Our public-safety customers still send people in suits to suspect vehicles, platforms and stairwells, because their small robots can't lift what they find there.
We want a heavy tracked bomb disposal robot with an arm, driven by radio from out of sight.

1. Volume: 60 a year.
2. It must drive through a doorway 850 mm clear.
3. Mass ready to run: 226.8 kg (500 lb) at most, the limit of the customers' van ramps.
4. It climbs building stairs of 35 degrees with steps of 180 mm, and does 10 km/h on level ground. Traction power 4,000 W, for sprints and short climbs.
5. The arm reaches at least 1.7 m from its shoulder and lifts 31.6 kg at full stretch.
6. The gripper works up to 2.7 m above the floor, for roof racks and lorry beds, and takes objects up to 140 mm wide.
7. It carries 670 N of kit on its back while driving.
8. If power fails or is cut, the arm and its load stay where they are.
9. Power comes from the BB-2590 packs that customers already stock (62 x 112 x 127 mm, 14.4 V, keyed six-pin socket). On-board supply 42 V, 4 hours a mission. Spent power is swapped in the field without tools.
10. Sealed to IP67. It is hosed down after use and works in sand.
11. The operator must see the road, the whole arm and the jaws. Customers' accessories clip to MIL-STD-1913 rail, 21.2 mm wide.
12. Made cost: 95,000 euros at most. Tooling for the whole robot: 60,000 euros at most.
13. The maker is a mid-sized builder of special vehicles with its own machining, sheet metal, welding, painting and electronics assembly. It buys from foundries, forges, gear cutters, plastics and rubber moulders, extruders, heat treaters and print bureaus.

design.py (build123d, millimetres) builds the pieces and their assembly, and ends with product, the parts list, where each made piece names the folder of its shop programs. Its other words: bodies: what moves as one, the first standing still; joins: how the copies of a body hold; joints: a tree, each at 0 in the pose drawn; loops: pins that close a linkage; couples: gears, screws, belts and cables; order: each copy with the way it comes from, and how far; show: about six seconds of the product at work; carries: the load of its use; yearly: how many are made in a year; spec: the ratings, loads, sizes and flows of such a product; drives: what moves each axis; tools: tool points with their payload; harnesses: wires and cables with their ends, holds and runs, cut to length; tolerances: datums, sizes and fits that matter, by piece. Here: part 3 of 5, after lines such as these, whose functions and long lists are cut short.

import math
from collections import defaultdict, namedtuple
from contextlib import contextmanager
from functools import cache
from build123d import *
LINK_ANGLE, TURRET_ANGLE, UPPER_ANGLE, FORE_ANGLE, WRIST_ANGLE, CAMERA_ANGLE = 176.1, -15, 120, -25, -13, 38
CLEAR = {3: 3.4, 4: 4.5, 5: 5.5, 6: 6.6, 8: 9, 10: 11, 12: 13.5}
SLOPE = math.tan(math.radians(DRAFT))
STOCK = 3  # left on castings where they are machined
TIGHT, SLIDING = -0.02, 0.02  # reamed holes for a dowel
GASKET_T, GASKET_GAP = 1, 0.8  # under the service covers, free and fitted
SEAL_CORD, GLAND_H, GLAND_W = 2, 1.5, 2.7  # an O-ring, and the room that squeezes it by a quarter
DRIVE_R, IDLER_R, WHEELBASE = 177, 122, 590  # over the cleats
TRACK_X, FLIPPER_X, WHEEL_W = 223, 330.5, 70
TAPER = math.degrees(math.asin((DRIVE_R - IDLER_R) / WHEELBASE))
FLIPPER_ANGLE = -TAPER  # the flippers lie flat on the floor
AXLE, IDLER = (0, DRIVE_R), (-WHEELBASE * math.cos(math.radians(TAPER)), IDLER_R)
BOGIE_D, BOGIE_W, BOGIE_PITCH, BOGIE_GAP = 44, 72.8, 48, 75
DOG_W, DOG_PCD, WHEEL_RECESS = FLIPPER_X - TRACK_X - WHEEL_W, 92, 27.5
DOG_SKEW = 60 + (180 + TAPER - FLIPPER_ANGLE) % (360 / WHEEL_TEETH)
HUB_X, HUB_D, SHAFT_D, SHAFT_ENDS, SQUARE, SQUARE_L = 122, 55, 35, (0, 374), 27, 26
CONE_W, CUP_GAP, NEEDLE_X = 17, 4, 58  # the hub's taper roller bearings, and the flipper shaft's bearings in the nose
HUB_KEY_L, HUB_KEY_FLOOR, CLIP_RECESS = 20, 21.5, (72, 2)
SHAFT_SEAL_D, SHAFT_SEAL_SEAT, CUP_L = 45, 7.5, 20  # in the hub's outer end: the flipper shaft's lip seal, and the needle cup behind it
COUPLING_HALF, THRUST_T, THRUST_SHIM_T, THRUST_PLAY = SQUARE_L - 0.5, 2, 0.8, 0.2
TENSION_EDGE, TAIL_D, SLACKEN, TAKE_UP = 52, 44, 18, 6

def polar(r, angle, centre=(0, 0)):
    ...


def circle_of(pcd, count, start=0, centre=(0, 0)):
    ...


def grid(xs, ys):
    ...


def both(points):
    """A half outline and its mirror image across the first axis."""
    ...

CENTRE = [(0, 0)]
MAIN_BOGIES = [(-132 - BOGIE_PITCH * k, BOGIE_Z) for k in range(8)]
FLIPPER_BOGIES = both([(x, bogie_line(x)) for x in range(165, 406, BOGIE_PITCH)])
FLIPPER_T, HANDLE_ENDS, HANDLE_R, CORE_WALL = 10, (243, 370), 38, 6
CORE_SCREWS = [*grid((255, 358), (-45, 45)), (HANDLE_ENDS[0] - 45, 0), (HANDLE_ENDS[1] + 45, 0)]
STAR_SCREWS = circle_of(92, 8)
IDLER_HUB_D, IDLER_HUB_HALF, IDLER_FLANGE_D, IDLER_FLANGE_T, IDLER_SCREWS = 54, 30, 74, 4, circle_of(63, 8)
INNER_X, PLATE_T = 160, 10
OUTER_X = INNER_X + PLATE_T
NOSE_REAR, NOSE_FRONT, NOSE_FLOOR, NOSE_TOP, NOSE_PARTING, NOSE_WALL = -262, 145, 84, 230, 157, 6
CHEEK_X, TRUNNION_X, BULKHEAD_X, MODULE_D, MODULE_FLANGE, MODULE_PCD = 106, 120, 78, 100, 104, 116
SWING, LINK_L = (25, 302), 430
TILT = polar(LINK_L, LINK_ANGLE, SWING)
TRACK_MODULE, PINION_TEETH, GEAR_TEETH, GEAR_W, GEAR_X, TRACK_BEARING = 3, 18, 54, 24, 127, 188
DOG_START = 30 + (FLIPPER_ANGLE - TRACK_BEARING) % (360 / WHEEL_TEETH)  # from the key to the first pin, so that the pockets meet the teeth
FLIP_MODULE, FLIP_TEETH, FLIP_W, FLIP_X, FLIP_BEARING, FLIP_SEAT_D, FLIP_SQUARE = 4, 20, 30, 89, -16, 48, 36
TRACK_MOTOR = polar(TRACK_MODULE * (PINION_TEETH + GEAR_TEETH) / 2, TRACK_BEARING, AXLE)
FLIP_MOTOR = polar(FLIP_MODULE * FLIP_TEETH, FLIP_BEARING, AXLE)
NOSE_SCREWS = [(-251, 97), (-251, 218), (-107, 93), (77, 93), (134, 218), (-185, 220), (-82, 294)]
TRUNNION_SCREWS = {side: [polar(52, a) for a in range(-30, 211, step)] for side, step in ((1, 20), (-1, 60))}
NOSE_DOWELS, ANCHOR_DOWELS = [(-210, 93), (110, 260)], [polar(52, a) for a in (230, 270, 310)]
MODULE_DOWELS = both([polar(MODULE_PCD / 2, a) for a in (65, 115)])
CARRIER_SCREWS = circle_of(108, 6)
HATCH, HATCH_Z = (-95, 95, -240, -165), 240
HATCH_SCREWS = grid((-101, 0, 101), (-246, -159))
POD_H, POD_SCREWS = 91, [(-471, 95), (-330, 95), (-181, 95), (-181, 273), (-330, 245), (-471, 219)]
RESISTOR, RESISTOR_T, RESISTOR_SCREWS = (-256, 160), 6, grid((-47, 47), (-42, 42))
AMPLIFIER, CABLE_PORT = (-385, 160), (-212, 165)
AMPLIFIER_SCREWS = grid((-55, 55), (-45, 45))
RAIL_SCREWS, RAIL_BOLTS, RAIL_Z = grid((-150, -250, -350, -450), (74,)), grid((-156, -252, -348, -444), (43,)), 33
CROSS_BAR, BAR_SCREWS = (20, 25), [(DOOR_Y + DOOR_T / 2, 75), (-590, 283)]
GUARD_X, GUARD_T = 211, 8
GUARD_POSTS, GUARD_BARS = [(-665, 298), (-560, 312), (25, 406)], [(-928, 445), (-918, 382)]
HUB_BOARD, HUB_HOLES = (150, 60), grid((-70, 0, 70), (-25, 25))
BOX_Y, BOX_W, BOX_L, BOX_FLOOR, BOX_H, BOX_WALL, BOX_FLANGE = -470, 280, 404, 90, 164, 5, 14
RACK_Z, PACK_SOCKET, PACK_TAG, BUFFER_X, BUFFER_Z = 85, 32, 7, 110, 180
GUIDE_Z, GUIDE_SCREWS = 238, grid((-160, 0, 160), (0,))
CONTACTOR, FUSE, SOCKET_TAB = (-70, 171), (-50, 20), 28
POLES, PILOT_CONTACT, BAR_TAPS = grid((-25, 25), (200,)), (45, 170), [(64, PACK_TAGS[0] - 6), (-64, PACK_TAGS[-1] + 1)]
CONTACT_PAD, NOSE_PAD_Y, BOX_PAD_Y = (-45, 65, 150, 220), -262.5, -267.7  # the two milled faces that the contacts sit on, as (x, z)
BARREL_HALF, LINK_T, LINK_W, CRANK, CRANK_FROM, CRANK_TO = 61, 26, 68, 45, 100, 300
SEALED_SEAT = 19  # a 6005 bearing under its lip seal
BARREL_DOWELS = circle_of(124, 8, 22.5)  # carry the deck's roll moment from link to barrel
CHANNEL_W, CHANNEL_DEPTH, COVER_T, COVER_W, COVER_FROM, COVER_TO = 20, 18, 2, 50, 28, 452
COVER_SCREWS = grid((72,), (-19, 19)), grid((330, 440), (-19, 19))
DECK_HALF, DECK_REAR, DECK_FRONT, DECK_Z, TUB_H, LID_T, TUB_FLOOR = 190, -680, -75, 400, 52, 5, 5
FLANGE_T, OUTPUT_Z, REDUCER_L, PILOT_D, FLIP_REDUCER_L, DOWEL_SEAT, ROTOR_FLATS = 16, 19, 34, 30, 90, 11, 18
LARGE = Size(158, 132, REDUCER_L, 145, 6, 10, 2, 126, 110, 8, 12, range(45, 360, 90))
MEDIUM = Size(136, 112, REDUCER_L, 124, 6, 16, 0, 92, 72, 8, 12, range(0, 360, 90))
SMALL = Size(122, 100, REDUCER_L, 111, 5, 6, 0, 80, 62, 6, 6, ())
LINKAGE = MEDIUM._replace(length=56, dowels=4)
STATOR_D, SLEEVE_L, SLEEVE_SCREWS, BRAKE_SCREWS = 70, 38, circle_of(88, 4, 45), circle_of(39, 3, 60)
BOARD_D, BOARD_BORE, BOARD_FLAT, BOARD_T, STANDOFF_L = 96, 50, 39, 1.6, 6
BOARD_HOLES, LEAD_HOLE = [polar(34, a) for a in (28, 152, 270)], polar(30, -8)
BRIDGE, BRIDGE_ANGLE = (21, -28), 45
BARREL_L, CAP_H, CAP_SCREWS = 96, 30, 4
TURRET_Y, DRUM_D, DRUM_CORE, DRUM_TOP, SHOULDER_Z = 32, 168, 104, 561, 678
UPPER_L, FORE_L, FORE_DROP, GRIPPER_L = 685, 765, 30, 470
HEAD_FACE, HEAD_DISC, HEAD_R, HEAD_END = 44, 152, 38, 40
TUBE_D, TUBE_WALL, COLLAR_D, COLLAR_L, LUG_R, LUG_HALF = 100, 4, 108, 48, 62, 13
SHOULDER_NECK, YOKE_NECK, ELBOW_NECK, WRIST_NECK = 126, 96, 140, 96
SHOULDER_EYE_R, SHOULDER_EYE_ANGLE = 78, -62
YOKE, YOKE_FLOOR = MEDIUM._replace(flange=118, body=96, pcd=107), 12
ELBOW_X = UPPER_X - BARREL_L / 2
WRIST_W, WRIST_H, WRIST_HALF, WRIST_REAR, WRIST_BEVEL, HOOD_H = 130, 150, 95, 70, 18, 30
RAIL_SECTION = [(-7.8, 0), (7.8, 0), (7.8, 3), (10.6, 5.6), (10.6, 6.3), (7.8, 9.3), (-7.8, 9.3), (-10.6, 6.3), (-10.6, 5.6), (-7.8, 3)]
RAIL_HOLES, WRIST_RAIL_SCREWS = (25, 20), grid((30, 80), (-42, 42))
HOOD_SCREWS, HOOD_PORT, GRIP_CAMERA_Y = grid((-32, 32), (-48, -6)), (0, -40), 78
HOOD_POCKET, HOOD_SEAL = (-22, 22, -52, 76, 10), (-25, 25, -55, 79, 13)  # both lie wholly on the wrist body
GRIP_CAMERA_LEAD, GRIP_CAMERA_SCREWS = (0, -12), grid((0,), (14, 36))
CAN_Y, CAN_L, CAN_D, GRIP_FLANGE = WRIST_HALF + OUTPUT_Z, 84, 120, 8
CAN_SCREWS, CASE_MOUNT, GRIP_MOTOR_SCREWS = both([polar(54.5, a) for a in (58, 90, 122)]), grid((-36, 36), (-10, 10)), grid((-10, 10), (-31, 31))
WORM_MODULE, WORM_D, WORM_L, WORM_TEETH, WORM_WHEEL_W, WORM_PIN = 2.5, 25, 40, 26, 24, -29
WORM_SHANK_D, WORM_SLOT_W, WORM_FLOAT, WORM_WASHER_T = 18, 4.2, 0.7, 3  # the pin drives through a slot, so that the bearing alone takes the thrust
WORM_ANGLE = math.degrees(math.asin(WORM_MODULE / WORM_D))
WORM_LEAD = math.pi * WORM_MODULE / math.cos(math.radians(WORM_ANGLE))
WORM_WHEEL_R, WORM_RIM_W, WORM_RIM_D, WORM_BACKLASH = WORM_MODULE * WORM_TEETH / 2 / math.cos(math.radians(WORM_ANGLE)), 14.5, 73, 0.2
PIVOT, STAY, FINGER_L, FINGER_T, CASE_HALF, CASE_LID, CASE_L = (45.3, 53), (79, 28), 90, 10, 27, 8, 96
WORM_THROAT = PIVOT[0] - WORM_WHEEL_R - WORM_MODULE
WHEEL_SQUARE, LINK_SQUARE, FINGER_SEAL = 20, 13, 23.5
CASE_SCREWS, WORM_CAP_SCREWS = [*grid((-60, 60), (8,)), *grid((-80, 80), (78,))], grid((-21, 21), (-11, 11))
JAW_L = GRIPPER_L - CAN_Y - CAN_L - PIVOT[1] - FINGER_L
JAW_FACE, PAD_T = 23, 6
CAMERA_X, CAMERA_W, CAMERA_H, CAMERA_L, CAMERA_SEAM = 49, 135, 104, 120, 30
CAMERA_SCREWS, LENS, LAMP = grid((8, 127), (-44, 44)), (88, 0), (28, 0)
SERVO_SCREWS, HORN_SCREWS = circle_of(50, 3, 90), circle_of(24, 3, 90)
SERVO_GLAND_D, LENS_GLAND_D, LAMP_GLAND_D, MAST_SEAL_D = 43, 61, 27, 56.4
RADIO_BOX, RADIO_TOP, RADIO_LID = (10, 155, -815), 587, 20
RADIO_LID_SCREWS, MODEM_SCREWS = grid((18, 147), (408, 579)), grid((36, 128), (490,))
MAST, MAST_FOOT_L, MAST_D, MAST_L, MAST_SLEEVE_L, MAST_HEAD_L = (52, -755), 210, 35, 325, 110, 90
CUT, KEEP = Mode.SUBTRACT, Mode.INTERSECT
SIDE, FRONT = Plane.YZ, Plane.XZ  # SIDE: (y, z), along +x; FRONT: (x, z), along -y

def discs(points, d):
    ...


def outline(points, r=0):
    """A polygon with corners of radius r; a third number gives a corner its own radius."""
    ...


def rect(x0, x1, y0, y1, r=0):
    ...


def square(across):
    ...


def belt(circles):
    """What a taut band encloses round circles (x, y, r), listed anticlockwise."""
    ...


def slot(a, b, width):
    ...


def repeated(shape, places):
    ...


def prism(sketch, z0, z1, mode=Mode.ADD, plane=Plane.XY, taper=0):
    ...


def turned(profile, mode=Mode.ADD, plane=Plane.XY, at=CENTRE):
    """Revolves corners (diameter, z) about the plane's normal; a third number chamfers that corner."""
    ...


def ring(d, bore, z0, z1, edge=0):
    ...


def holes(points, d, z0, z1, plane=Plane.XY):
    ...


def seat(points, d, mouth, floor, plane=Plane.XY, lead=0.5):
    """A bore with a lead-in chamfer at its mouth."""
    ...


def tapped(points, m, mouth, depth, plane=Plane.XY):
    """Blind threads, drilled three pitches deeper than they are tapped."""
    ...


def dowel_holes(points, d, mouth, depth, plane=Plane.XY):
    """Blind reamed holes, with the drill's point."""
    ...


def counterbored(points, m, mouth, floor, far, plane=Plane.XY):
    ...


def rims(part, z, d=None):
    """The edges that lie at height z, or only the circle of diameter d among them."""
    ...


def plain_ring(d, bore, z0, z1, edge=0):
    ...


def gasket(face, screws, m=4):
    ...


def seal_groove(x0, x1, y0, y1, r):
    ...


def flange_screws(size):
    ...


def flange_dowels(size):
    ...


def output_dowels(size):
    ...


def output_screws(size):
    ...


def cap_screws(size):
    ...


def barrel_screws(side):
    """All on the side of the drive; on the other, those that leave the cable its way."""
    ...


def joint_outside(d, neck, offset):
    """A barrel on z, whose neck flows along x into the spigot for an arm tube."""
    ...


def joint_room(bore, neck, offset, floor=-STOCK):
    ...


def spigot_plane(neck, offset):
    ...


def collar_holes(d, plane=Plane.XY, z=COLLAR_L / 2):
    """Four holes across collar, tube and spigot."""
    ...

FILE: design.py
def joint_housing(d, bore, neck, offset, floor=-STOCK):
    end = spigot_plane(neck, offset)
    with BuildPart() as part:
        add(joint_outside(d, neck, offset))
        add(joint_room(bore, neck, offset, floor), mode=CUT)
        holes(CENTRE, d + 8, -10, 0)
        holes(CENTRE, d + 8, BARREL_L, BARREL_L + 10)
        seat(CENTRE, bore, BARREL_L, floor - STOCK, lead=1)
        spigot = TUBE_D - 2 * TUBE_WALL - 0.2
        turned([(spigot, 0), (130, 0), (130, 60), (0, 60), (0, COLLAR_L), (spigot - 2, COLLAR_L), (spigot, COLLAR_L - 1)], CUT, end)
        collar_holes(6, end)
    return part.part


def drive_housing(size, neck, offset):
    with BuildPart() as part:
        add(joint_housing(size.flange, size.body, neck, offset))
        tapped(flange_screws(size), size.screw, 0, 13)
        tapped(cap_screws(size), 4, BARREL_L, -10)
    return part.part


def shoulder_eye():
    """A spot face on the barrel's back, near its cap."""
    return Plane((*polar(SHOULDER_EYE_R, SHOULDER_EYE_ANGLE), BARREL_L - 16), x_dir=(0, 0, 1), z_dir=(*polar(1, SHOULDER_EYE_ANGLE), 0))


def make_shoulder_housing():
    with BuildPart() as part:
        add(drive_housing(LARGE, SHOULDER_NECK, 0))
        dowel_holes(flange_dowels(LARGE), 6 + TIGHT, 0, DOWEL_SEAT)
        holes(CENTRE, 22, 0, STOCK, shoulder_eye())
        holes(CENTRE, 8, -16, 0, shoulder_eye())
    return part.part


def make_elbow_housing():
    return drive_housing(MEDIUM, ELBOW_NECK, FORE_DROP)


def make_wrist_housing():
    return drive_housing(SMALL, WRIST_NECK, FORE_DROP)


def make_elbow_yoke():
    with BuildPart() as part:
        add(joint_housing(YOKE.flange, YOKE.body, YOKE_NECK, 0, YOKE_FLOOR + STOCK))
        seat(CENTRE, PILOT_D, 0, YOKE_FLOOR)
        holes(output_screws(MEDIUM), CLEAR[8], 0, YOKE_FLOOR)
        holes(output_dowels(MEDIUM), 10 + TIGHT, 0, YOKE_FLOOR)
        tapped(cap_screws(YOKE), 4, BARREL_L, -10)
    return part.part


def joint_cap(size, crown, high, round_by):
    """A hollow cap on a spigot with an O-ring; z = 0 on the barrel."""
    spigot, room = size.body - 0.1, min(size.body - 8, crown - 8)
    outside = [(size.flange, 7, 2), (crown, 7)] if crown < size.flange else []
    with BuildPart() as part:
        turned([(room, -7), (spigot, -7, 0.8), (spigot, -4.8), (size.body - 3.2, -4.8), (size.body - 3.2, -2.15), (spigot, -2.15), (spigot, 0), (size.flange, 0), *outside,
                (crown, high), (0, high), (0, high - 3), (room, high - 3, min(6, high - 3))])
        fillet(rims(part, high, crown), round_by)
        counterbored(cap_screws(size), 4, high if crown == size.flange else 7, 4, 0)
    return part.part


def make_large_cap():
    return joint_cap(LARGE, LARGE.flange, CAP_H, 20)


def make_elbow_cap():
    return joint_cap(MEDIUM, 108, CAP_H + 6, 10)


def make_small_cap():
    return joint_cap(SMALL, SMALL.flange, CAP_H, 16)


def make_wrist_cap():
    with BuildPart() as part:
        add(make_small_cap())
        turned([(0, CAP_H), (44, CAP_H), (44, CAP_H + 10, 2), (0, CAP_H + 10)])
    return part.part


def make_yoke_cap():
    return joint_cap(YOKE, YOKE.flange, 9, 4)


def arm_tube(length):
    with BuildPart() as part:
        ring(TUBE_D, TUBE_D - 2 * TUBE_WALL, 0, length)
        for z in (COLLAR_L / 2, length - COLLAR_L / 2):
            collar_holes(CLEAR[6], z=z)
    return part.part


def make_upper_tube():
    return arm_tube(UPPER_L - SHOULDER_NECK - YOKE_NECK)


def make_fore_tube():
    return arm_tube(FORE_L - ELBOW_NECK - WRIST_NECK)


def make_tube_collar():
    # Slit between two lugs, which a screw draws together
    with BuildPart() as part:
        with BuildSketch() as plan:
            add(discs(CENTRE, COLLAR_D) + rect(0, LUG_R + 7.5, -LUG_HALF, LUG_HALF, 3))
            fillet(plan.vertices().filter_by(lambda v: abs(math.hypot(v.X, v.Y) - COLLAR_D / 2) < 0.001 and v.X > 0), 5.2)
        extrude(amount=COLLAR_L)
        holes(CENTRE, TUBE_D + 0.2, 0, COLLAR_L)
        prism(rect(0, COLLAR_D, -3.2, 3.2), 0, COLLAR_L, CUT)  # wide enough for an end mill
        collar_holes(CLEAR[6])
        holes([(LUG_R, COLLAR_L / 2)], CLEAR[5], 0, LUG_HALF, FRONT)
        holes([(LUG_R, COLLAR_L / 2)], 5, -LUG_HALF, 0, FRONT)
    return part.part


# ---------------------------------------------------------------- turret camera: x along its tilt axis, z the way it looks
def camera_plan(wall=0):
    return rect(wall, CAMERA_W - wall, wall - CAMERA_H / 2, CAMERA_H / 2 - wall, 24 if wall else 8)


def make_camera_gasket():
    return gasket(camera_plan() - camera_plan(5), CAMERA_SCREWS)


def camera_shell(z0, z1):
    """Open at z0, closed at z1."""
    with BuildPart() as part:
        prism(camera_plan(), z0, z1)
        fillet(rims(part, z1), 3)
        prism(camera_plan(5), z0, z1 - math.copysign(4, z1 - z0), CUT)
    return part.part


def make_camera_housing():
    with BuildPart() as part:
        add(camera_shell(CAMERA_SEAM, -CAMERA_L / 2))
        tapped(CAMERA_SCREWS, 4, CAMERA_SEAM, -10)
        holes(HORN_SCREWS, CLEAR[4], 0, 5, SIDE)
        holes(CENTRE, 13, 0, 5, SIDE)
        holes(grid((-RAIL_HOLES[1], RAIL_HOLES[1]), (CAMERA_SEAM - 14,)), 4, CAMERA_W - 5, CAMERA_W, SIDE)
    return part.part


def make_camera_face():
    with BuildPart() as part:
        add(camera_shell(CAMERA_SEAM, CAMERA_L / 2))
        counterbored(CAMERA_SCREWS, 4, CAMERA_L / 2, CAMERA_SEAM + 12, CAMERA_SEAM)
        holes([LENS], 58, CAMERA_SEAM, CAMERA_L / 2)
        holes([LAMP], 24, CAMERA_SEAM, CAMERA_L / 2)
        for centre, d in ((LENS, LENS_GLAND_D), (LAMP, LAMP_GLAND_D)):
            seat([centre], d, CAMERA_L / 2, CAMERA_L / 2 - GLAND_W)
        holes([*circle_of(68, 4, 45, LENS), *grid((LAMP[0],), (-24, 24))], 3, CAMERA_L / 2 - 4, CAMERA_L / 2)
    return part.part


def make_zoom_camera():
    with BuildPart() as part:
        turned([(0, -72), (57.8, -72, 1), (57.8, 0), (78, 0), (78, 4), (60, 4), (60, 9, 1), (52, 9), (48, 3), (0, 3)])
        holes(circle_of(68, 4, 45), CLEAR[3], 0, 4)
    return part.part


def make_camera_lamp():
    with BuildPart() as part:
        prism(rect(-17, 17, -31, 31, 4), 0, 4)
        ring(23.8, 0, -14, 0)
        prism(discs(grid((-7, 7), (-12, 0, 12)), 9), 4, 6)
        holes(grid((0,), (-24, 24)), CLEAR[3], 0, 4)
    return part.part


def accessory_rail(length, hole):
    """MIL-STD-1913: 21.2 wide, slots 5.2 at a pitch of 10."""
    with BuildPart() as part:
        prism(outline(RAIL_SECTION), -length / 2, length / 2, plane=SIDE)
        prism(repeated(rect(-2.6, 2.6, -11, 11), grid(range(10 - length // 2, length // 2, 10), (0,))), 6.3, 9.3, CUT)
        counterbored(grid((-hole, hole), (0,)), 4, 9.3, 3, 0)
    return part.part


def make_long_rail():
    return accessory_rail(220, RAIL_HOLES[0])


def make_short_rail():
    return accessory_rail(80, RAIL_HOLES[1])


# ---------------------------------------------------------------- wrist and gripper: y forward along the roll axis
def make_wrist_body():
    w, h, b = WRIST_W / 2, WRIST_H / 2, WRIST_BEVEL
    with BuildPart() as part:
        prism(outline(both([(-w, h - b), (b - w, h), (w - b, h), (w, h - b)]), 10), -WRIST_HALF, WRIST_REAR, plane=FRONT)
        chamfer(part.faces().sort_by(Axis.Y)[0].edges() + part.faces().sort_by(Axis.Y)[-1].edges(), 3)
        for end in (-WRIST_HALF, WRIST_REAR):
            seat(CENTRE, SMALL.body, end, 0, FRONT, 1)
        tapped(flange_screws(SMALL), 5, -WRIST_HALF, 13, FRONT)
        tapped(cap_screws(SMALL), 4, WRIST_REAR, -10, FRONT)
        seat(CENTRE, PILOT_D, -w, -30, SIDE)
        seat(CENTRE, 75, w, 0, SIDE)  # the driver's way to the pitch flange
        holes(output_screws(SMALL), 13, 0, 11 - w, SIDE)
        holes(output_screws(SMALL), CLEAR[6], -w, 11 - w, SIDE)
        tapped(WRIST_RAIL_SCREWS, 4, w, -9, SIDE)
        tapped(HOOD_SCREWS, 5, h, -11)
        prism(rect(*HOOD_POCKET), SMALL.body / 2 + 6, h, CUT)
        prism(seal_groove(*HOOD_SEAL), h - GLAND_H, h, CUT)
        seat([HOOD_PORT], 12.5, SMALL.body / 2 + 6, 40, lead=1)
    return part.part


def make_wrist_plug():
    with BuildPart() as part:
        turned([(0, 0), (76, 0), (76, -7, 0.8), (70, -7), (70, -2), (0, -2)])
    return part.part


def make_wrist_cover():
    with BuildPart() as part:
        prism(outline(both([(-56, 54), (150, 54), (176, 30)]), 8), 0, 3)
        holes(WRIST_RAIL_SCREWS, CLEAR[4], 0, 3)
    return part.part


def make_wrist_hood():
    camera = Plane(Pos(0, GRIP_CAMERA_Y))
    with BuildPart() as part:
        prism(outline([(-44, -62), (44, -62), (44, 130), (30, 172), (-30, 172), (-44, 130)], 12), 0, HOOD_H)
        chamfer(rims(part, HOOD_H), 5)
        prism(rect(*HOOD_POCKET), 0, HOOD_H - 6, CUT)
        counterbored(HOOD_SCREWS, 5, HOOD_H, 16, 0)
        counterbored(GRIP_CAMERA_SCREWS, 5, 0, HOOD_H - 8, HOOD_H, camera)
        holes([GRIP_CAMERA_LEAD], 10.5, 0, HOOD_H, camera)
        holes([GRIP_CAMERA_LEAD], 18, HOOD_H - GLAND_H, HOOD_H, camera)  # for an O-ring
    return part.part


def make_gripper_camera():
    with BuildPart() as part:
        prism(outline([(-72, 26), (70, 14), (76, 48), (30, 80), (-52, 62)], 10), -36, 36, plane=SIDE)
        fillet(part.edges().filter_by(lambda e: abs(e.center().X) > 35), 8)
        prism(rect(-22, 22, -35, 45, 8), 0, 28)
        turned([(0, -66), (28, -66), (28, -80), (22, -80), (20, -77), (0, -77)], plane=FRONT, at=[(0, 34)])
        holes(GRIP_CAMERA_SCREWS, 5, 0, 10)
    return part.part


def make_gripper_can():
    # z forward from the roll flange
    with BuildPart() as part:
        turned([(PILOT_D, 0, 0.5), (CAN_D, 0, 4), (CAN_D, CAN_L), (99, CAN_L, 0.5), (99, 14), (PILOT_D, 14)])
        counterbored(output_screws(SMALL), 6, 14, 7.5, 0)
        tapped(BOARD_HOLES, 3, 14, -7)
        tapped(CAN_SCREWS, 5, CAN_L, -12)
    return part.part


def make_gripper_flange():
    with BuildPart() as part:
        turned([(26, 0), (CAN_D, 0), (CAN_D, GRIP_FLANGE, 2), (26, GRIP_FLANGE)])
        holes(CAN_SCREWS, CLEAR[5], 0, GRIP_FLANGE)
        holes(CASE_MOUNT, CLEAR[6], 0, GRIP_FLANGE)
        holes(GRIP_MOTOR_SCREWS, 4, 0, GRIP_FLANGE)
    return part.part


def make_grip_motor():
    with BuildPart() as part:
        turned([(0, -52), (45, -52, 1), (45, -32), (52, -32), (52, 0), (25.9, 0), (25.9, 3), (12.1, 3), (12.1, -10), (0, -10)])
        prism(rect(-17, 17, -37, 37, 5) - discs(GRIP_MOTOR_SCREWS, CLEAR[4]) - discs(CENTRE, 20), -3, 0)
    return part.part


def make_grip_motor_shaft():
    with BuildPart() as part:
        ring(11.98, 0, -9.9, 38)
        holes([(0, GRIP_FLANGE + PIVOT[1] + WORM_PIN)], 4, -7, 7, SIDE)
    return part.part


def case_plan():
    return outline([(-64, 0), (64, 0), (90, 12), (90, 84), (66, CASE_L), (-66, CASE_L), (-90, 84), (-90, 12)], 8)


def wheel_centres():
    return grid((-PIVOT[0], PIVOT[0]), (PIVOT[1],))


def stay_centres():
    return grid((-STAY[0], STAY[0]), (STAY[1],))


def make_gripper_case():
    floor = CASE_LID - CASE_HALF
    with BuildPart() as part:
        prism(case_plan(), -CASE_HALF, -floor)
        prism(discs(wheel_centres(), WORM_RIM_D + 1.4) + rect(-30, 30, PIVOT[1] - 34, PIVOT[1] + 24, 6), floor, -floor, CUT)
        holes(wheel_centres(), 22, -CASE_HALF, floor)
        holes(stay_centres(), 8, -CASE_HALF, floor)
        for side in (-1, 1):
            tapped(stay_centres(), 6, side * floor, side * 13)
        tapped(CASE_SCREWS, 5, -floor, -11)
        holes(CENTRE, 21, -PIVOT[1], 0, FRONT)
        holes(CENTRE, 30.6, -CASE_L, -PIVOT[1], FRONT)
        seat(CENTRE, 35, -CASE_L, 15.9 - CASE_L, FRONT, 0.3)
        tapped(CASE_MOUNT, 6, 0, -10, FRONT)
        tapped(WORM_CAP_SCREWS, 5, -CASE_L, 9, FRONT)
    return part.part


def make_gripper_lid():
    with BuildPart() as part:
        prism(case_plan(), 0, CASE_LID)
        holes(wheel_centres(), 22, 0, CASE_LID)
        holes(stay_centres(), 8, 0, CASE_LID)
        counterbored(CASE_SCREWS, 5, CASE_LID, 3, 0)
    return part.part


def make_worm_cap():
    with BuildPart() as part:
        prism(rect(-28, 28, -20, 20, 6), 0, 12)
        holes(CENTRE, 28, 0, 9)
        counterbored(WORM_CAP_SCREWS, 5, 12, 5, 0)
    return part.part


def worm_blank():
    # z = 0 between the wheels
    front = CASE_L - PIVOT[1]
    with BuildPart() as part:
        turned([(12, -42, 0.5), (WORM_SHANK_D, -42, 0.5), (WORM_SHANK_D, -WORM_L / 2), (WORM_D + 2 * WORM_MODULE, -WORM_L / 2, 2), (WORM_D + 2 * WORM_MODULE, WORM_L / 2, 2), (18.5, WORM_L / 2),
                (18.5, front - 15.9), (15, front - 15.9), (15, front - 0.3, 0.5), (0, front - 0.3), (0, -22), (12, -22)])
        tapped(CENTRE, 6, front - 0.3, -13)
    return part.part


def make_worm():
    flank = lambda r: WORM_LEAD / 4 + 0.1 + (r - WORM_D / 2) * math.tan(math.radians(20))
    root, out = WORM_D / 2 - 1.25 * WORM_MODULE, WORM_D / 2 + WORM_MODULE + 0.5
    groove = Solid.sweep((FRONT * outline(both([(root, flank(root)), (out, flank(out))]))).face(), Wire([Edge.make_helix(WORM_LEAD, WORM_LEAD, WORM_D / 2)]), is_frenet=True)
    with BuildPart() as part:
        add(worm_blank(), rotation=(0, 0, 45))
        for turn in range(-3, 3):
            add(Pos(0, 0, turn * WORM_LEAD) * groove, mode=CUT)
        prism(slot((0, WORM_PIN - WORM_FLOAT), (0, WORM_PIN + WORM_FLOAT), WORM_SLOT_W), -WORM_SHANK_D, WORM_SHANK_D, CUT, SIDE)
    return part.part


def hob_rise(z):
    """How far the hob's tip, which circles the worm's axis, stands back from the root at z beside the wheel's middle."""
    r = WORM_D / 2 + 1.25 * WORM_MODULE
    return r - math.sqrt(r * r - z * z)


def worm_gap(z):
    """The section at z of the gap on +x: the hob's tooth, rolled along the pitch circle."""
    flank, corner, tip = math.radians(20), 0.25 * WORM_MODULE, 1.25 * WORM_MODULE - hob_rise(z)
    half = lambda depth: WORM_LEAD / 4 + WORM_BACKLASH / 2 - (depth + hob_rise(z)) * math.tan(flank)
    flat, knee = half(tip - corner) - corner / math.cos(flank), tip - corner * (1 - math.sin(flank))
    tooth = [(flat + corner * math.cos(a), tip - corner * (1 - math.sin(a)), a) for a in map(math.radians, (90, 60, 35))]  # along, depth, slope
    tooth += [(half(depth), depth, flank) for depth in (knee - (knee + 1.3 * WORM_MODULE) * k / 5 for k in range(6))]

    def rolled(along, depth, slope):
        aside = depth / math.tan(slope)
        return polar(math.hypot(WORM_WHEEL_R - depth, aside), math.degrees(math.atan2(aside, WORM_WHEEL_R - depth) + (along - aside) / WORM_WHEEL_R))

    side = [rolled(*point) for point in tooth]
    with BuildSketch(mode=Mode.PRIVATE) as sketch:
        with BuildLine():
            for s in (-1, 1):
                Spline(*((x, s * y) for x, y in side))
            for x, y in (side[0], side[-1]):
                Line((x, -y), (x, y))
        make_face()
    return Pos(0, 0, z) * Rot(0, 0, math.degrees(z * math.tan(math.radians(WORM_ANGLE)) / WORM_WHEEL_R)) * sketch.sketch


def worm_wheel_blank():
    with BuildPart() as part:
        turned(both([(WHEEL_SQUARE - 1, WORM_WHEEL_W / 2), (44, WORM_WHEEL_W / 2, 0.5), (44, WORM_RIM_W / 2), (WORM_RIM_D, WORM_RIM_W / 2)]))
    return part.part


def make_worm_wheel():
    # Throated, so that its bronze teeth wrap the hardened worm along a line; it runs in grease
    gap = loft([worm_gap(WORM_RIM_W * k / 7.5) for k in range(-4, 5)])
    with BuildPart() as part:
        add(worm_wheel_blank())
        Torus(PIVOT[0], WORM_THROAT, mode=CUT)
        with PolarLocations(0, WORM_TEETH, 180 / WORM_TEETH):
            add(gap, mode=CUT)
        prism(Rot(0, 0, -90 / WORM_TEETH) * square(WHEEL_SQUARE), -WORM_WHEEL_W, WORM_WHEEL_W, CUT)
    return part.part


def make_finger_bush():
    with BuildPart() as part:
        turned([(18.04, WORM_WHEEL_W / 2 + 0.1), (28, WORM_WHEEL_W / 2 + 0.1), (28, CASE_HALF - CASE_LID), (22.04, CASE_HALF - CASE_LID), (22.04, CASE_HALF, 0.5), (18.04, CASE_HALF, 0.3)])
    return part.part


def finger_shaft_blank():
    end = CASE_HALF + 1 + FINGER_T - 0.3
    with BuildPart() as part:
        groove = [(17.98, FINGER_SEAL + 1), (15.6, FINGER_SEAL + 1), (15.6, FINGER_SEAL - 1), (17.98, FINGER_SEAL - 1)]  # for an O-ring in each bush
        turned(both([(0, end), (17.98, end, 0.5), *groove, (17.98, WORM_WHEEL_W / 2), (27, WORM_WHEEL_W / 2, 0.5)]))
        for side in (-1, 1):
            tapped(CENTRE, 6, side * end, -side * 13)
    return part.part


def make_finger_shaft():
    with BuildPart() as part:
        add(finger_shaft_blank())
        prism(discs(CENTRE, 30) - square(WHEEL_SQUARE - 0.04), -WORM_WHEEL_W, WORM_WHEEL_W, CUT)
        for side in (-1, 1):
            prism(discs(CENTRE, 20) - square(LINK_SQUARE - 0.04), side * (CASE_HALF + 1 + FINGER_T), side * (CASE_HALF + 1), CUT)
    return part.part


def make_finger_link():
    with BuildPart() as part:
        prism(belt([(0, 0, 16), (0, FINGER_L, 11)]), -FINGER_T / 2, FINGER_T / 2)
        prism(slot((0, 28), (0, FINGER_L - 24), 9), -FINGER_T / 2, FINGER_T / 2, CUT)
        prism(square(LINK_SQUARE), -FINGER_T / 2, FINGER_T / 2, CUT)
        holes([(0, FINGER_L)], 8.03, -FINGER_T / 2, FINGER_T / 2)
    return part.part


def make_stay_link():
    with BuildPart() as part:
        prism(slot((0, 0), (0, FINGER_L), 16), -5.8, 5.8)
        holes([(0, 0), (0, FINGER_L)], 8.03, -5.8, 5.8)
    return part.part


def make_jaw():
    # The right jaw; the left is the same piece turned over. The origin lies on the finger link's pin
    stay = STAY[0] - PIVOT[0], STAY[1] - PIVOT[1]
    with BuildPart() as part:
        prism(outline([(-JAW_FACE, 4), (-6, -16), (stay[0] + 12, stay[1] - 18), (stay[0] + 12, 14, 30), (-8, JAW_L), (-JAW_FACE, JAW_L, 1)], 8), -CASE_HALF, CASE_HALF)
        prism(outline([(-12, 22), (22, 22), (-12, 96)], 5.5), -CASE_HALF, CASE_HALF, CUT)
        for side in (-1, 1):
            holes([(0, 0), stay], 8, side * CASE_HALF, side * (CASE_HALF - CASE_LID))
            tapped([(0, 0), stay], 6, side * (CASE_HALF - CASE_LID), -side * 13)
    return part.part


def make_jaw_pad():
    with BuildPart() as part:
        ribs = discs(grid((6 - PAD_T,), range(22, int(JAW_L) - 8, 16)), 12) & rect(-PAD_T - 1, 0, 0, JAW_L)
        prism(rect(-3, 0, 12, JAW_L - 2) + ribs, -CASE_HALF, CASE_HALF)
    return part.part


# ---------------------------------------------------------------- where each copy goes, in the order of assembly
PLACES, BODIES = defaultdict(list), defaultdict(list)
ORDER, JOINS, JOINTS, COUPLES, LOOPS, DRIVES, HARNESSES = [], [], [], [], [], [], []
BENCHES = [ORDER]
UP, DOWN, RIGHT, LEFT, AHEAD, BEHIND = (0, 0, 1), (0, 0, -1), (1, 0, 0), (-1, 0, 0), (0, 1, 0), (0, -1, 0)
WORLD, OVER = Location(), Rot(180, 0, 0)
BEARINGS = {"6005": (25, 47, 12), "6804": (20, 32, 7), "3202": (15, 35, 15.9)}
Drive = namedtuple("Drive", "name frame back case output stator rotor brake encoder board bush rings")


def bearing_ring(kind, inner):
    bore, outside, width = BEARINGS[kind]
    race = bore + 0.32 * (outside - bore)
    return plain_ring(race, bore, 0, width) if inner else plain_ring(outside, race + 0.1, 0, width, 0.3)


def point(frame, *xyz):
    return [round(v, 3) for v in (frame * Pos(*xyz)).position]


def way(frame, direction=UP):
    return [round(v, 6) for v in (frame * Pos(*direction)).position - frame.position]


def lift(z):
    return Pos(0, 0, z)

def facing(origin, z_dir, x_dir=AHEAD):
    return Plane(origin, x_dir=x_dir, z_dir=z_dir).location


def lateral(side, x, centre=(0, 0), angle=0):
    """A frame on a cross axis, its z pointing to that side and its x raised by angle from forward."""
    return facing((side * x, *centre), (side, 0, 0), (0, *polar(1, angle)))


def place(piece, frame, body, **joins):
    PLACES[piece].append(frame)
    name = f"{piece}-{len(PLACES[piece])}"
    BODIES[body].append(name)
    JOINS.extend([name, other, kind] for kind, other in joins.items() if other)
    return name


def frame_of(copy):
    piece, _, number = copy.rpartition("-")
    return PLACES[piece][int(number) - 1]


def put(names, frame, direction=UP, travel=60):
    BENCHES[-1].append({"put": names, "from": way(frame, direction), "travel": travel} if any("put" in step for step in BENCHES[-1]) else {"put": names})
    return names


def fit(piece, frame, body, direction=UP, travel=60, **joins):
    return put([place(piece, frame, body, **joins)], frame, direction, travel)[0]


def fit_all(piece, frame, points, body, direction=UP, travel=60, **joins):
    return put([place(piece, frame * Pos(*p), body, **joins) for p in points], frame, direction, travel)


def screws(m, length, frame, points, z, body, head=UP, kind="Screw", way_out=None):
    """Screws whose heads bear at z, on the side that head points to; way_out leads on from under an overhang."""
    names = put([place(f"{kind} M{m}x{length}", frame * Pos(*p, z) * (WORLD if head == UP else OVER), body) for p in points], frame, head, length + 12)
    if way_out:
        BENCHES[-1][-1] = {"put": names, "path": [way(frame, (0, 0, head[2] * (length + 2))), way(frame, way_out)]}


def button_screws(*words, **more):
    return screws(*words, kind="Button screw", **more)


def dowels(d, length, frame, points, z, body, into, head=UP):
    """Dowels that are pressed into a face at z, from the side that head points to."""
    fit_all(f"Dowel {d}x{length}", frame * lift(z - DOWEL_SEAT if head == UP else z + DOWEL_SEAT - length), points, body, head, length, press=into)


def bearing(kind, frame, inner_body, outer_body, shaft=None, housing=None, direction=UP, travel=60):
    return put([place(f"Bearing {kind} inner", frame, inner_body, press=shaft), place(f"Bearing {kind} outer", frame, outer_body, press=housing)], frame, direction, travel)


@contextmanager
def bench(name, frame, direction=UP, travel=200):
    """A sub-assembly that is built aside, and then brought in."""
    BENCHES.append([])
    yield
    steps = BENCHES.pop()
    BENCHES[-1].append({"group": name, "steps": steps})
    put([f"@{name}"], frame, direction, travel)


def hinge(name, on, moves, frame, axis=UP, limits=None):
    JOINTS.append({"name": name, "type": "hinge", "on": on, "moves": moves, "at": point(frame, 0, 0, 0), "axis": way(frame, axis), **({"range": limits} if limits else {})})


def driven(joint, by, rated, peak, speed, brake=True):
    DRIVES.append({"joint": joint, "by": list(by), "rated": rated, "peak": peak, "speed": speed, "brake": brake})


def motor_drive(name, reducer, frame, fixed, moving, ratio, motor="Motor", length=REDUCER_L, endless=False):
    """Reducer, frameless motor, brake, dual encoder and board, as one cartridge."""
    back, fast = frame * lift(length), f"{name} rotor"
    top = back * lift(SLEEVE_L)
    case, output, wave = put([place(f"{reducer} reducer", frame, fixed), place(f"{reducer} reducer output", frame, moving), place(f"{reducer} reducer input", back, fast)], frame)
    tube = fit("Wire tube", back, moving, UP, 60, glue=output)
    with bench(f"{name} rotor", back, UP, 100):
        shaft = fit("Rotor shaft", back, fast)
        rotor = fit(f"{motor} rotor", back, fast, DOWN, 60, glue=shaft)
    with bench(f"{name} stator", back, UP, 80):
        sleeve = fit("Motor sleeve", back, fixed)
        bearing("6804", back * lift(30), fast, fixed, shaft, sleeve, DOWN)
        stator = fit(f"{motor} stator", back, fixed, DOWN, 40, glue=sleeve)
    screws(4, 12, back, SLEEVE_SCREWS, 4, fixed)
    brake, _ = put([place("Brake", top, fixed), place("Brake disc", top, fast)], top)
    encoder, *_ = put([place("Encoder head", top * lift(14), fixed), place("Encoder rotor ring", top, fast, press=shaft), place("Encoder output ring", top, moving, press=tube)], top)
    rings = put([place("Slip ring", top * lift(20), fixed), place("Slip ring rotor", top * lift(20), moving, press=tube)], top) if endless else None
    screws(3, 30 if endless else 25, top, BRAKE_SCREWS, 25 if endless else 20, fixed)
    fit("Gap pad", top * Pos(*BRIDGE) * Rot(0, 0, BRIDGE_ANGLE), fixed, UP, 20, glue=sleeve)
    board = circuit_board("Joint board", top, BOARD_HOLES, fixed)
    bush = fit("Cable bush", frame * lift(-20), moving, DOWN, 20, press=tube) if length == REDUCER_L else None
    if bush and not endless:
        fit("Edge bush", back, moving, UP, 20, press=tube)
    hinge(fast, fixed, fast, back * lift(33))
    COUPLES.append({"follows": fast, "drive": name, "ratio": ratio, "between": [wave, output], "unit": True})
    return Drive(name, frame, back, case, output, stator, rotor, brake, encoder, board, bush, rings)


def circuit_board(piece, frame, points, body):
    fit_all("Standoff", frame, points, body, UP, 20)
    board = fit(piece, frame * lift(STANDOFF_L), body, UP, 160)
    screws(3, 6, frame, points, STANDOFF_L + BOARD_T, body)
    return board


def sealed(piece, frame, body, points=CENTRE):
    """Lays gaskets on a face, and gives the frame of the cover that squeezes them."""
    fit_all(piece, frame, points, body, UP, 15)
    return frame * lift(GASKET_GAP)


def cap(piece, size, frame, body):
    with bench(f"cap {len(PLACES['Screw M4x12'])}", frame, UP, 50):
        fit(piece, frame, body)
        BENCHES[-1].append({"put": [place(f"O-ring {size.body - 4}x2", frame * lift(-3.5), body)], "in_place": "opened"})
    screws(4, 12, frame, cap_screws(size), 4, body)


def spoked_idler(name, axle, frame, carrier, face, plate):
    """A wheel on its stub axle, clamped in the slot of a plate whose near face lies at z = face; x points away from the drive wheel."""
    with bench(f"{name} axle", frame, UP, 40):
        stub = fit(axle, frame, carrier)
        with bench(name, frame, UP, 80):
            wheel = fit("Idler wheel", frame, name)
            hub = fit("Idler hub", frame, name, DOWN, 80, press=wheel)
            screws(4, 16, frame, IDLER_SCREWS, -IDLER_HUB_HALF, name, DOWN, "Countersunk screw")
            bearing("6005", frame * lift(-30), carrier, name, stub, hub, DOWN)
            fit("Bearing spacer", frame, carrier)
            bearing("6005", frame * lift(18), carrier, name, stub, hub)
        fit("Hub cap", frame * lift(30), carrier)
        button_screws(10, 20, frame, CENTRE, 35, carrier)
    fit("Axle clamp", frame * lift(face - plate) * OVER, carrier, UP, 6)
    screws(10, 25, frame, CENTRE, face - plate - 9, carrier, DOWN, "Countersunk screw")
    screws(5, 40, frame * SIDE.location, [(0, face - plate / 2)], TENSION_EDGE, carrier, kind="Hexagon screw")  # draws against the track's pull; a spanner turns it from the side
    hinge(name, carrier, name, Pos(frame.position), RIGHT)
    return wheel


def bogies(frame, points, carrier):
    """z = 0 in the middle of the rollers."""
    for p in points:
        name = f"bogie {len(PLACES['Bogie']) + 1}"
        with bench(name, frame, (0, math.copysign(1, p[1]), 0), 60):
            roller = fit("Bogie", frame * Pos(*p), name)
            for end in (WORLD, OVER):
                fit("Bearing 6900", frame * Pos(*p) * end * lift(BOGIE_W / 2 - 6), name, UP, 15, press=roller)
        hinge(name, carrier, name, Pos((frame * Pos(*p)).position), RIGHT)
    fit_all("Bogie pin", frame * lift(80 - BOGIE_GAP / 2), points, carrier, UP, 100)


SIDES = {1: "right", -1: "left"}
FLIP_FRAME = lateral(-1, -BULKHEAD_X, FLIP_MOTOR, 180)
SEAT_X = BARREL_HALF + LINK_T
SWING_FRAME, TILT_FRAME = lateral(-1, -SEAT_X, SWING, LINK_ANGLE), lateral(-1, -SEAT_X, TILT, 90)
BOX = Pos(0, BOX_Y, BOX_FLOOR)
TURRET_FRAME = facing((0, TURRET_Y, DRUM_TOP), DOWN, BEHIND)
TURRET = Pos(0, TURRET_Y, SHOULDER_Z) * Rot(0, 0, TURRET_ANGLE)
UPPER = TURRET * Rot(UPPER_ANGLE, 0, 0)
FORE = UPPER * Pos(0, UPPER_L) * Rot(FORE_ANGLE - UPPER_ANGLE, 0, 0)
WRIST = FORE * Pos(ELBOW_X + WRIST_W / 2, FORE_L, -2 * FORE_DROP) * Rot(WRIST_ANGLE - FORE_ANGLE, 0, 0)
SHOULDER_FRAME, YOKE_FRAME = UPPER * facing((-HEAD_FACE - OUTPUT_Z, 0, 0), LEFT), UPPER * facing((ELBOW_X, UPPER_L, 0), RIGHT, BEHIND)
ELBOW_FRAME, PITCH_FRAME = FORE * facing((ELBOW_X - OUTPUT_Z, 0, 0), LEFT), FORE * facing((ELBOW_X - OUTPUT_Z, FORE_L, -2 * FORE_DROP), LEFT, BEHIND)
ROLL_FRAME, CAN = WRIST * facing((0, WRIST_HALF, 0), BEHIND, LEFT), WRIST * facing((0, CAN_Y, 0), AHEAD, RIGHT)
GRIPPER = WRIST * Pos(0, CAN_Y + CAN_L + GRIP_FLANGE)
CAMERA = TURRET * Pos(CAMERA_X, 0) * Rot(CAMERA_ANGLE - 90, 0, 0)
MAST_TOP = Pos(*MAST, RADIO_TOP + MAST_FOOT_L - 40 + MAST_L - 20 + MAST_HEAD_L)
MODEM = FRONT.location * Pos(82, MODEM_SCREWS[0][1], 12 - DECK_REAR)


def clock(drive, frame):
    """Turns a reducer's output to the bolt pattern of the link that it carries."""
    piece, _, number = drive.output.rpartition("-")
    PLACES[piece][int(number) - 1] = facing(drive.frame.position, way(drive.frame), way(frame, RIGHT))


def housed_drive(name, reducer, size, frame, fixed, moving, ratio, carried, housing=None, screw_l=20, **more):
    """A cartridge, screwed into its housing; the heavy ones sit on dowels as well."""
    if size.dowels:
        dowels(6, 20, frame, flange_dowels(size), -1, fixed, housing, DOWN)
    with bench(f"{name} drive", frame, DOWN):
        drive = motor_drive(name, reducer, frame, fixed, moving, ratio, length=size.length, **more)
    clock(drive, carried)
    screws(size.screw, screw_l, frame, flange_screws(size), -9, fixed, DOWN)
    return drive


def dowel_link(link, size, length, face, body):
    """The dowels for a reducer's output are pressed into the link's face before the two meet, which keeps the press off the reducer's bearing."""
    dowels(10, length, face, output_dowels(size), 2 * DOWEL_SEAT - length, body, link)


def flat_side(side, x, thickness):
    """A frame for a flat piece that serves on both sides."""
    return SIDE.location * lift(x if side > 0 else -x - thickness)


def amplifier_frame(side):
    return lateral(side, OUTER_X, AMPLIFIER)


def inner_thrust(frame):
    """The shims at both ends of each drive hub are peeled on assembly, to leave it THRUST_PLAY to each washer."""
    fit("Thrust shim", frame * lift(FLIP_X + FLIP_W), "flippers", UP, 300)
    fit("Thrust washer", frame * lift(FLIP_X + FLIP_W + THRUST_SHIM_T), "flippers", UP, 300)


def build_nose():
    nose = fit("Chassis nose", WORLD, "chassis")
    pad = FRONT.location * lift(-NOSE_PAD_Y)
    for side in SIDES:
        fit("Shaft bearing", lateral(side, NEEDLE_X, AXLE), "chassis", UP, 110, press=nose)
        dowels(8, 20, SIDE.location, NOSE_DOWELS, side * INNER_X, "chassis", nose, (0, 0, side))
    dowels(8, 20, FLIP_FRAME, MODULE_DOWELS, -1, "chassis", nose, DOWN)
    dowels(8, 20, lateral(1, 0, SWING), ANCHOR_DOWELS, TRUNNION_X - 3, "chassis", nose)
    floor = Pos(0, (HATCH[2] + HATCH[3]) / 2, NOSE_FLOOR + NOSE_WALL)
    fit("Switch pad", floor, "chassis", UP, 160, glue=nose)
    circuit_board("Power board", floor, HUB_HOLES, "chassis")
    fit("Pilot pin", pad * Pos(*PILOT_CONTACT), "chassis")
    for piece, socket in zip(("Return block", "Fuse block"), fit_all("Power socket", pad, POLES, "chassis")):
        tab = Pos(*point(frame_of(socket), 0, 2, -SOCKET_TAB))
        fit(piece, tab, "chassis")
        screws(5, 12, tab, CENTRE, 6, "chassis")
    for side, hand in SIDES.items():
        frame, mesh = lateral(-side, -BULKHEAD_X, TRACK_MOTOR), TRACK_BEARING + 180 + 180 / PINION_TEETH
        slow, fast = f"{hand} pinion", f"{hand} track rotor"
        with bench(f"{hand} track module", frame, DOWN):
            _, shaft, motor, rotor = put([place("Track gearbox", frame, "chassis"), place("Track gearbox shaft", lateral(-side, -BULKHEAD_X, TRACK_MOTOR, mesh), slow),
                                          place("Track motor", frame, "chassis"), place("Track rotor", frame, fast)], frame)
            fit("Track pinion", lateral(side, GEAR_X, TRACK_MOTOR, mesh), slow, press=shaft)
        screws(8, 16, frame, circle_of(MODULE_PCD, 4, 45), -6, "chassis", DOWN)
        hinge(slow, "chassis", slow, Pos(side * 105, *TRACK_MOTOR), RIGHT)
        hinge(fast, "chassis", fast, Pos(side * BULKHEAD_X, *TRACK_MOTOR), RIGHT)
        COUPLES.append({"follows": fast, "drive": slow, "ratio": 16, "between": [rotor, shaft], "unit": True})
        driven(f"{hand} track", (motor, rotor), 150, 220, 1200)  # 2000 W: the rated torque up to 700 degrees a second, and 88 Nm at top speed
    frame = lateral(1, 0, AXLE, FLIPPER_ANGLE)
    far = lateral(-1, 0, AXLE, FLIPPER_ANGLE)
    half = fit("Flipper shaft", far, "flippers", UP, 180)
    inner_thrust(far)
    coupling = place("Shaft coupling", frame, "flippers", glue=half)
    ORDER.append({"put": [coupling], "path": [[SQUARE_L + 1, 0, 0], [0, *polar(FLIP_MODULE * FLIP_TEETH, FLIP_BEARING)], [180, 0, 0]]})
    with bench("flipper drive", FLIP_FRAME, DOWN, 280):
        drive = motor_drive("flipper pinion", "Flipper", FLIP_FRAME, "chassis", "flipper pinion", 1700, length=FLIP_REDUCER_L)
        pinion = lateral(1, FLIP_X, FLIP_MOTOR, FLIP_BEARING + 180 + 180 / FLIP_TEETH - (FLIPPER_ANGLE - FLIP_BEARING))
        clock(drive, pinion)
        small = fit("Flipper gear", pinion, "flipper pinion")
        fit("Pinion circlip", pinion * lift(FLIP_W), "flipper pinion")
    button_screws(8, 16, FLIP_FRAME, circle_of(MODULE_PCD, 4, 45), -6, "chassis", DOWN)
    with bench("flipper shaft", frame, UP, 180):
        fit("Flipper shaft", frame, "flippers", glue=coupling)
        large = fit("Flipper gear", frame * lift(FLIP_X), "flippers", UP, 300)
        inner_thrust(frame)
    hinge("flippers", "chassis", "flippers", frame)
    hinge("flipper pinion", "chassis", "flipper pinion", Pos(50, *FLIP_MOTOR), RIGHT)
    COUPLES.append({"follows": "flipper pinion", "drive": "flippers", "ratio": -1, "between": [small, large]})
    # The flippers are set down before the load is swung out. At rest they bear up to 1150 Nm: the brake holds 1360, and the clutch 1300
    driven("flippers", (drive.stator, drive.rotor), 650, 900, 26)
    return drive


def dowelled_barrel(frame, body):
    barrel = fit("Drive barrel", frame, body)
    for side in SIDES:
        dowels(6, 20, frame, BARREL_DOWELS, side * BARREL_HALF, body, barrel, (0, 0, side))


def build_linkage():
    right, left = (lateral(side, BARREL_HALF, SWING, LINK_ANGLE) for side in (1, -1))
    with bench("linkage", WORLD):
        dowelled_barrel(lateral(1, 0, SWING, LINK_ANGLE), "linkage")
        swing = housed_drive("swing", "Linkage", LINKAGE, SWING_FRAME, "linkage", "chassis", 5000, SWING_FRAME, fit("Drive arm", right, "linkage"), 45)
        dowel_link("Drive arm-1", LINKAGE, 26, right * Pos(LINK_L, 0, CRANK) * OVER, "linkage")
        with bench("tilt unit", WORLD, LEFT, 40):
            dowelled_barrel(lateral(1, 0, TILT), "deck")
            tilt = housed_drive("tilt", "Linkage", LINKAGE, TILT_FRAME, "deck", "linkage", 5000, right, fit("Drive hanger", lateral(1, BARREL_HALF, TILT), "deck"), 45)
            far = lateral(-1, BARREL_HALF, TILT, 180)
            hanger_copy = fit("Cable hanger", far, "deck")
            screws(6, 30, far, barrel_screws(-1), 19, "deck")
            bearing("6005", far * lift(CRANK - 1 - SEALED_SEAT), "linkage", "deck", "Cable arm-1", hanger_copy)
            fit("Link seal", far * lift(CRANK - 8), "deck", press=hanger_copy)
        screws(8, 30, right * Pos(LINK_L, 0), output_screws(LINKAGE), CRANK + 17, "linkage")
        arm = fit("Cable arm", left, "linkage")
        screws(6, 30, left, barrel_screws(-1), 19, "linkage")
        bearing("6005", left * lift(LINK_T - SEALED_SEAT), "chassis", "linkage", "Swing trunnion-1", arm)
        fit("Link seal", left * lift(LINK_T - 7), "linkage", press=arm)
        fit("Channel cover", left * lift(LINK_T), "linkage")
        for points, z in zip(COVER_SCREWS, (0, CRANK)):
            button_screws(4, 8, left, points, z + LINK_T + COVER_T, "linkage")
    anchor, pivot = (lateral(side, TRUNNION_X, SWING, 90 - 90 * side) for side in SIDES)
    with bench("swing anchor", anchor, UP, 90):
        dowel_link(fit("Swing anchor", anchor, "chassis"), LINKAGE, 26, SWING_FRAME * lift(-OUTPUT_Z), "chassis")
    screws(8, 16, anchor, TRUNNION_SCREWS[1], 6, "chassis")
    fit("Swing trunnion", pivot, "chassis", UP, 90)
    screws(8, 16, pivot, TRUNNION_SCREWS[-1], 6, "chassis")
    screws(8, 25, lateral(1, TRUNNION_X, SWING, LINK_ANGLE), output_screws(LINKAGE), -2.5, "chassis")
    hinge("swing", "chassis", "linkage", Pos(SEAT_X, *SWING), LEFT, [-0.5, 180])
    hinge("tilt", "linkage", "deck", Pos(SEAT_X, *TILT), RIGHT, [-1, 165])  # the controller runs swing and tilt together, so that the deck clears the chassis
    for drive in (swing, tilt):
        driven(drive.name, (drive.stator, drive.rotor), 2000, 3000, 9)
    return swing, tilt


def build_side(side):
    hand, plate, out = SIDES[side], flat_side(side, INNER_X, PLATE_T), (UP if side > 0 else DOWN)
    body, axle, face = f"{hand} wheels", lateral(side, 0, AXLE, TRACK_BEARING), PLATE_T * (side > 0)
    inward, (outboard, inboard) = (0, 0, -side), (axle * lift(OUTER_X) * shoulder for shoulder in (lift(CUP_GAP), OVER))
    with bench(f"{hand} side", axle, UP, 280):
        fit("Side plate", plate, "chassis")
        with bench(f"{hand} hub carrier", axle, UP, 60):
            carrier = fit("Hub carrier", lateral(side, OUTER_X, AXLE), "chassis")
            for shoulder in (outboard, inboard):  # cups and cones are pressed apart, each by its own ring
                fit("Bearing 32911 outer", shoulder, "chassis", press=carrier)
        screws(6, 16, lateral(side, OUTER_X, AXLE), CARRIER_SCREWS, 8, "chassis")
        with bench(f"{hand} hub", axle, UP, 80):
            hub = fit("Drive hub", axle * lift(HUB_X), body)
            fit("Seal sleeve", axle * lift(OUTER_X + CUP_GAP + CONE_W), body, DOWN, 90, press=hub)
            fit("Bearing 32911 inner", outboard, body, DOWN, 90, press=hub)
        fit("Bearing 32911 inner", inboard, body, press=hub)  # the hub stands on its outer end
        fit("Hub seal", outboard * lift(CONE_W + 1), "chassis", UP, 160, press=carrier)
        seal = FLIPPER_X + WHEEL_W / 2 - WHEEL_RECESS + 7 - SHAFT_SEAL_SEAT
        fit("Needle bearing", axle * lift(seal - CUP_L), body, press=hub)
        fit("Shaft seal", axle * lift(seal), body, press=hub)
        fit("Hub shim", axle * lift(OUTER_X - CONE_W), body, DOWN)  # picked to leave the bearings 0.02 to 0.05 of end float
        for angle in (0, 180):
            fit("Hub key", axle * Rot(0, 0, angle) * Pos(HUB_KEY_FLOOR, 0, GEAR_X + CLIP_RECESS[1] + 0.2), body, RIGHT, 10, press=hub)
        gear = fit("Track gear", axle * lift(GEAR_X), body, DOWN, press=hub)
        fit("Circlip", axle * lift(GEAR_X + CLIP_RECESS[1] - 2), body, DOWN)
        rail = lateral(side, OUTER_X, (MAIN_BOGIES[0][0] - 3.5 * BOGIE_PITCH, 0), 90 - 90 * side)
        fit("Bogie rail", rail, "chassis")
        screws(6, 25, plate, RAIL_SCREWS, PLATE_T - face, "chassis", inward)
        screws(8, 25, plate, RAIL_BOLTS, PLATE_T - face, "chassis", inward)
        bogies(lateral(side, TRACK_X, AXLE), [(y, side * (z - DRIVE_R)) for y, z in MAIN_BOGIES], "chassis")
        guide = lateral(-side, -INNER_X, (BOX_Y, GUIDE_Z), 90 + 90 * side)
        fit("Battery guide", guide, "chassis")
        screws(5, 20, guide, GUIDE_SCREWS, 12, "chassis")
        fit_all("Guard post", flat_side(side, OUTER_X, GUARD_X - OUTER_X), GUARD_POSTS, "chassis", out)
        button_screws(8, 20, SIDE.location, GUARD_POSTS, side * INNER_X, "chassis", inward)
        idler = spoked_idler(f"{hand} idler", "Idler axle", lateral(side, TRACK_X, IDLER, 180), "chassis", OUTER_X - TRACK_X, PLATE_T)
    button_screws(6, 20, plate, NOSE_SCREWS, face, "chassis", out)
    fit("Amplifier", amplifier_frame(side), "chassis")
    screws(5, 12, amplifier_frame(side), AMPLIFIER_SCREWS, 5, "chassis")
    hinge(f"{hand} track", "chassis", body, Pos(side * OUTER_X, *AXLE), RIGHT)
    COUPLES.append({"follows": f"{hand} pinion", "drive": f"{hand} track", "ratio": -GEAR_TEETH / PINION_TEETH, "between": [gear.replace("gear", "pinion"), gear]})
    return hub, idler


def endless_track(frame, body):
    # Laid round the drive wheel, then walked over the slackened idler
    track = place("Track", frame, body)
    ORDER.extend({"put": [copy], "in_place": "wound"} for copy in (place("Track cords", frame, body, overmould=track), track))
    return track


def build_tracks(side, hub, idler):
    hand, out = SIDES[side], (UP if side > 0 else DOWN)
    body, axle = f"{hand} wheels", lateral(side, 0, AXLE, TRACK_BEARING)
    middle, clip = (TRACK_X + FLIPPER_X) / 2, FLIPPER_X + WHEEL_W / 2 - WHEEL_RECESS
    main_angle, flipper_angle = TRACK_BEARING + DOG_START + DOG_SKEW, TRACK_BEARING + DOG_START
    main = fit("Drive wheel", lateral(-side, -TRACK_X, AXLE, main_angle), body, DOWN, 200)
    for angle in (0, 180):
        fit("Hub key", axle * Rot(0, 0, angle) * Pos(HUB_KEY_FLOOR, 0, middle - HUB_KEY_L / 2), body, RIGHT, 10, press=hub)
    with bench(f"{hand} dog", axle, UP, 160):
        dog = fit("Wheel dog", lateral(1, side * middle, AXLE, TRACK_BEARING), body)
        fit_all("Dog pin", lateral(side, middle - 45, AXLE, main_angle), circle_of(DOG_PCD, 3), body, DOWN, press=dog)
        fit_all("Dog pin", lateral(side, middle - 5, AXLE, flipper_angle), circle_of(DOG_PCD, 3), body, UP, press=dog)
    outer = fit("Drive wheel", lateral(side, FLIPPER_X, AXLE, flipper_angle), body, UP, 100)
    fit("Circlip", axle * lift(clip), body)
    track = endless_track(lateral(side, TRACK_X, AXLE, 180 + TAPER), "chassis")
    fit("Cover gasket", flat_side(side, OUTER_X + GASKET_GAP - GASKET_T, GASKET_T), "chassis", out, 80)
    pod = SIDE.location * lift(side * (OUTER_X + GASKET_GAP))
    with bench(f"{hand} amplifier cover", pod, out, 100):
        fit(f"{hand.title()} amplifier cover", pod, "chassis")
        crown = lateral(side, OUTER_X + GASKET_GAP + POD_H - 5, RESISTOR)
        fit("Braking resistor", crown, "chassis", DOWN, 100)
        button_screws(4, 10, crown, RESISTOR_SCREWS, 5, "chassis")
    screws(6, 55, pod, POD_SCREWS, side * 45, "chassis", out)
    fit("Thrust washer", axle * lift(clip + 7 + THRUST_PLAY), "flippers")
    fit("Thrust shim", axle * lift(clip + 7 + THRUST_PLAY + THRUST_T), "flippers")
    frame = lateral(side, FLIPPER_X, AXLE, FLIPPER_ANGLE)
    face = BOGIE_GAP / 2 + FLIPPER_T
    with bench(f"{hand} flipper", frame, UP, 120):
        fit("Flipper plate", frame * lift(BOGIE_GAP / 2), "flippers")
        fit("Star hub", frame * lift(face), "flippers")
        screws(6, 16, frame, STAR_SCREWS, face + 5.5, "flippers", kind="Countersunk screw")
        fit("Flipper core", frame * lift(-BOGIE_GAP / 2), "flippers", DOWN)
        fit("Flipper arm", frame * lift(-face), "flippers", DOWN)
        screws(6, 95, frame, CORE_SCREWS, -face, "flippers", DOWN)
        bogies(frame, FLIPPER_BOGIES, "flippers")
        tip = spoked_idler(f"{hand} tip wheel", "Tip axle", frame * Pos(WHEELBASE, 0), "flippers", -BOGIE_GAP / 2, FLIPPER_T)
    fit("Shaft washer", frame * lift(face - 3.5), "flippers")
    button_screws(10, 20, frame, CENTRE, face - 0.5, "flippers")
    band = endless_track(frame, "flippers")
    COUPLES.append({"follows": f"{hand} idler", "drive": f"{hand} track", "between": [idler, main], "belt": track})
    COUPLES.append({"follows": f"{hand} tip wheel", "drive": f"{hand} track", "between": [tip, outer], "belt": band})


def build_bay():
    hatch = sealed("Hatch gasket", lift(HATCH_Z), "chassis")
    fit("Hatch", hatch, "chassis", UP, 15)
    button_screws(4, 12, hatch, HATCH_SCREWS, LID_T, "chassis", way_out=(0, -130, 0))
    wall = facing((0, NOSE_REAR + (BUFFER_Z - NOSE_PARTING) * SLOPE, BUFFER_Z), (0, 1, -SLOPE), RIGHT)
    fit_all("Battery buffer", wall, grid((-BUFFER_X, BUFFER_X), (0,)), "chassis", DOWN, glue="Chassis nose-1")
    for at, up in zip(BAR_SCREWS, (-1, 1)):
        fit("Cross bar", SIDE.location * Pos(*at), "chassis", (0, up, 0))
    for side, head in ((1, UP), (-1, DOWN)):
        button_screws(8, 25, SIDE.location, BAR_SCREWS, side * OUTER_X, "chassis", head)
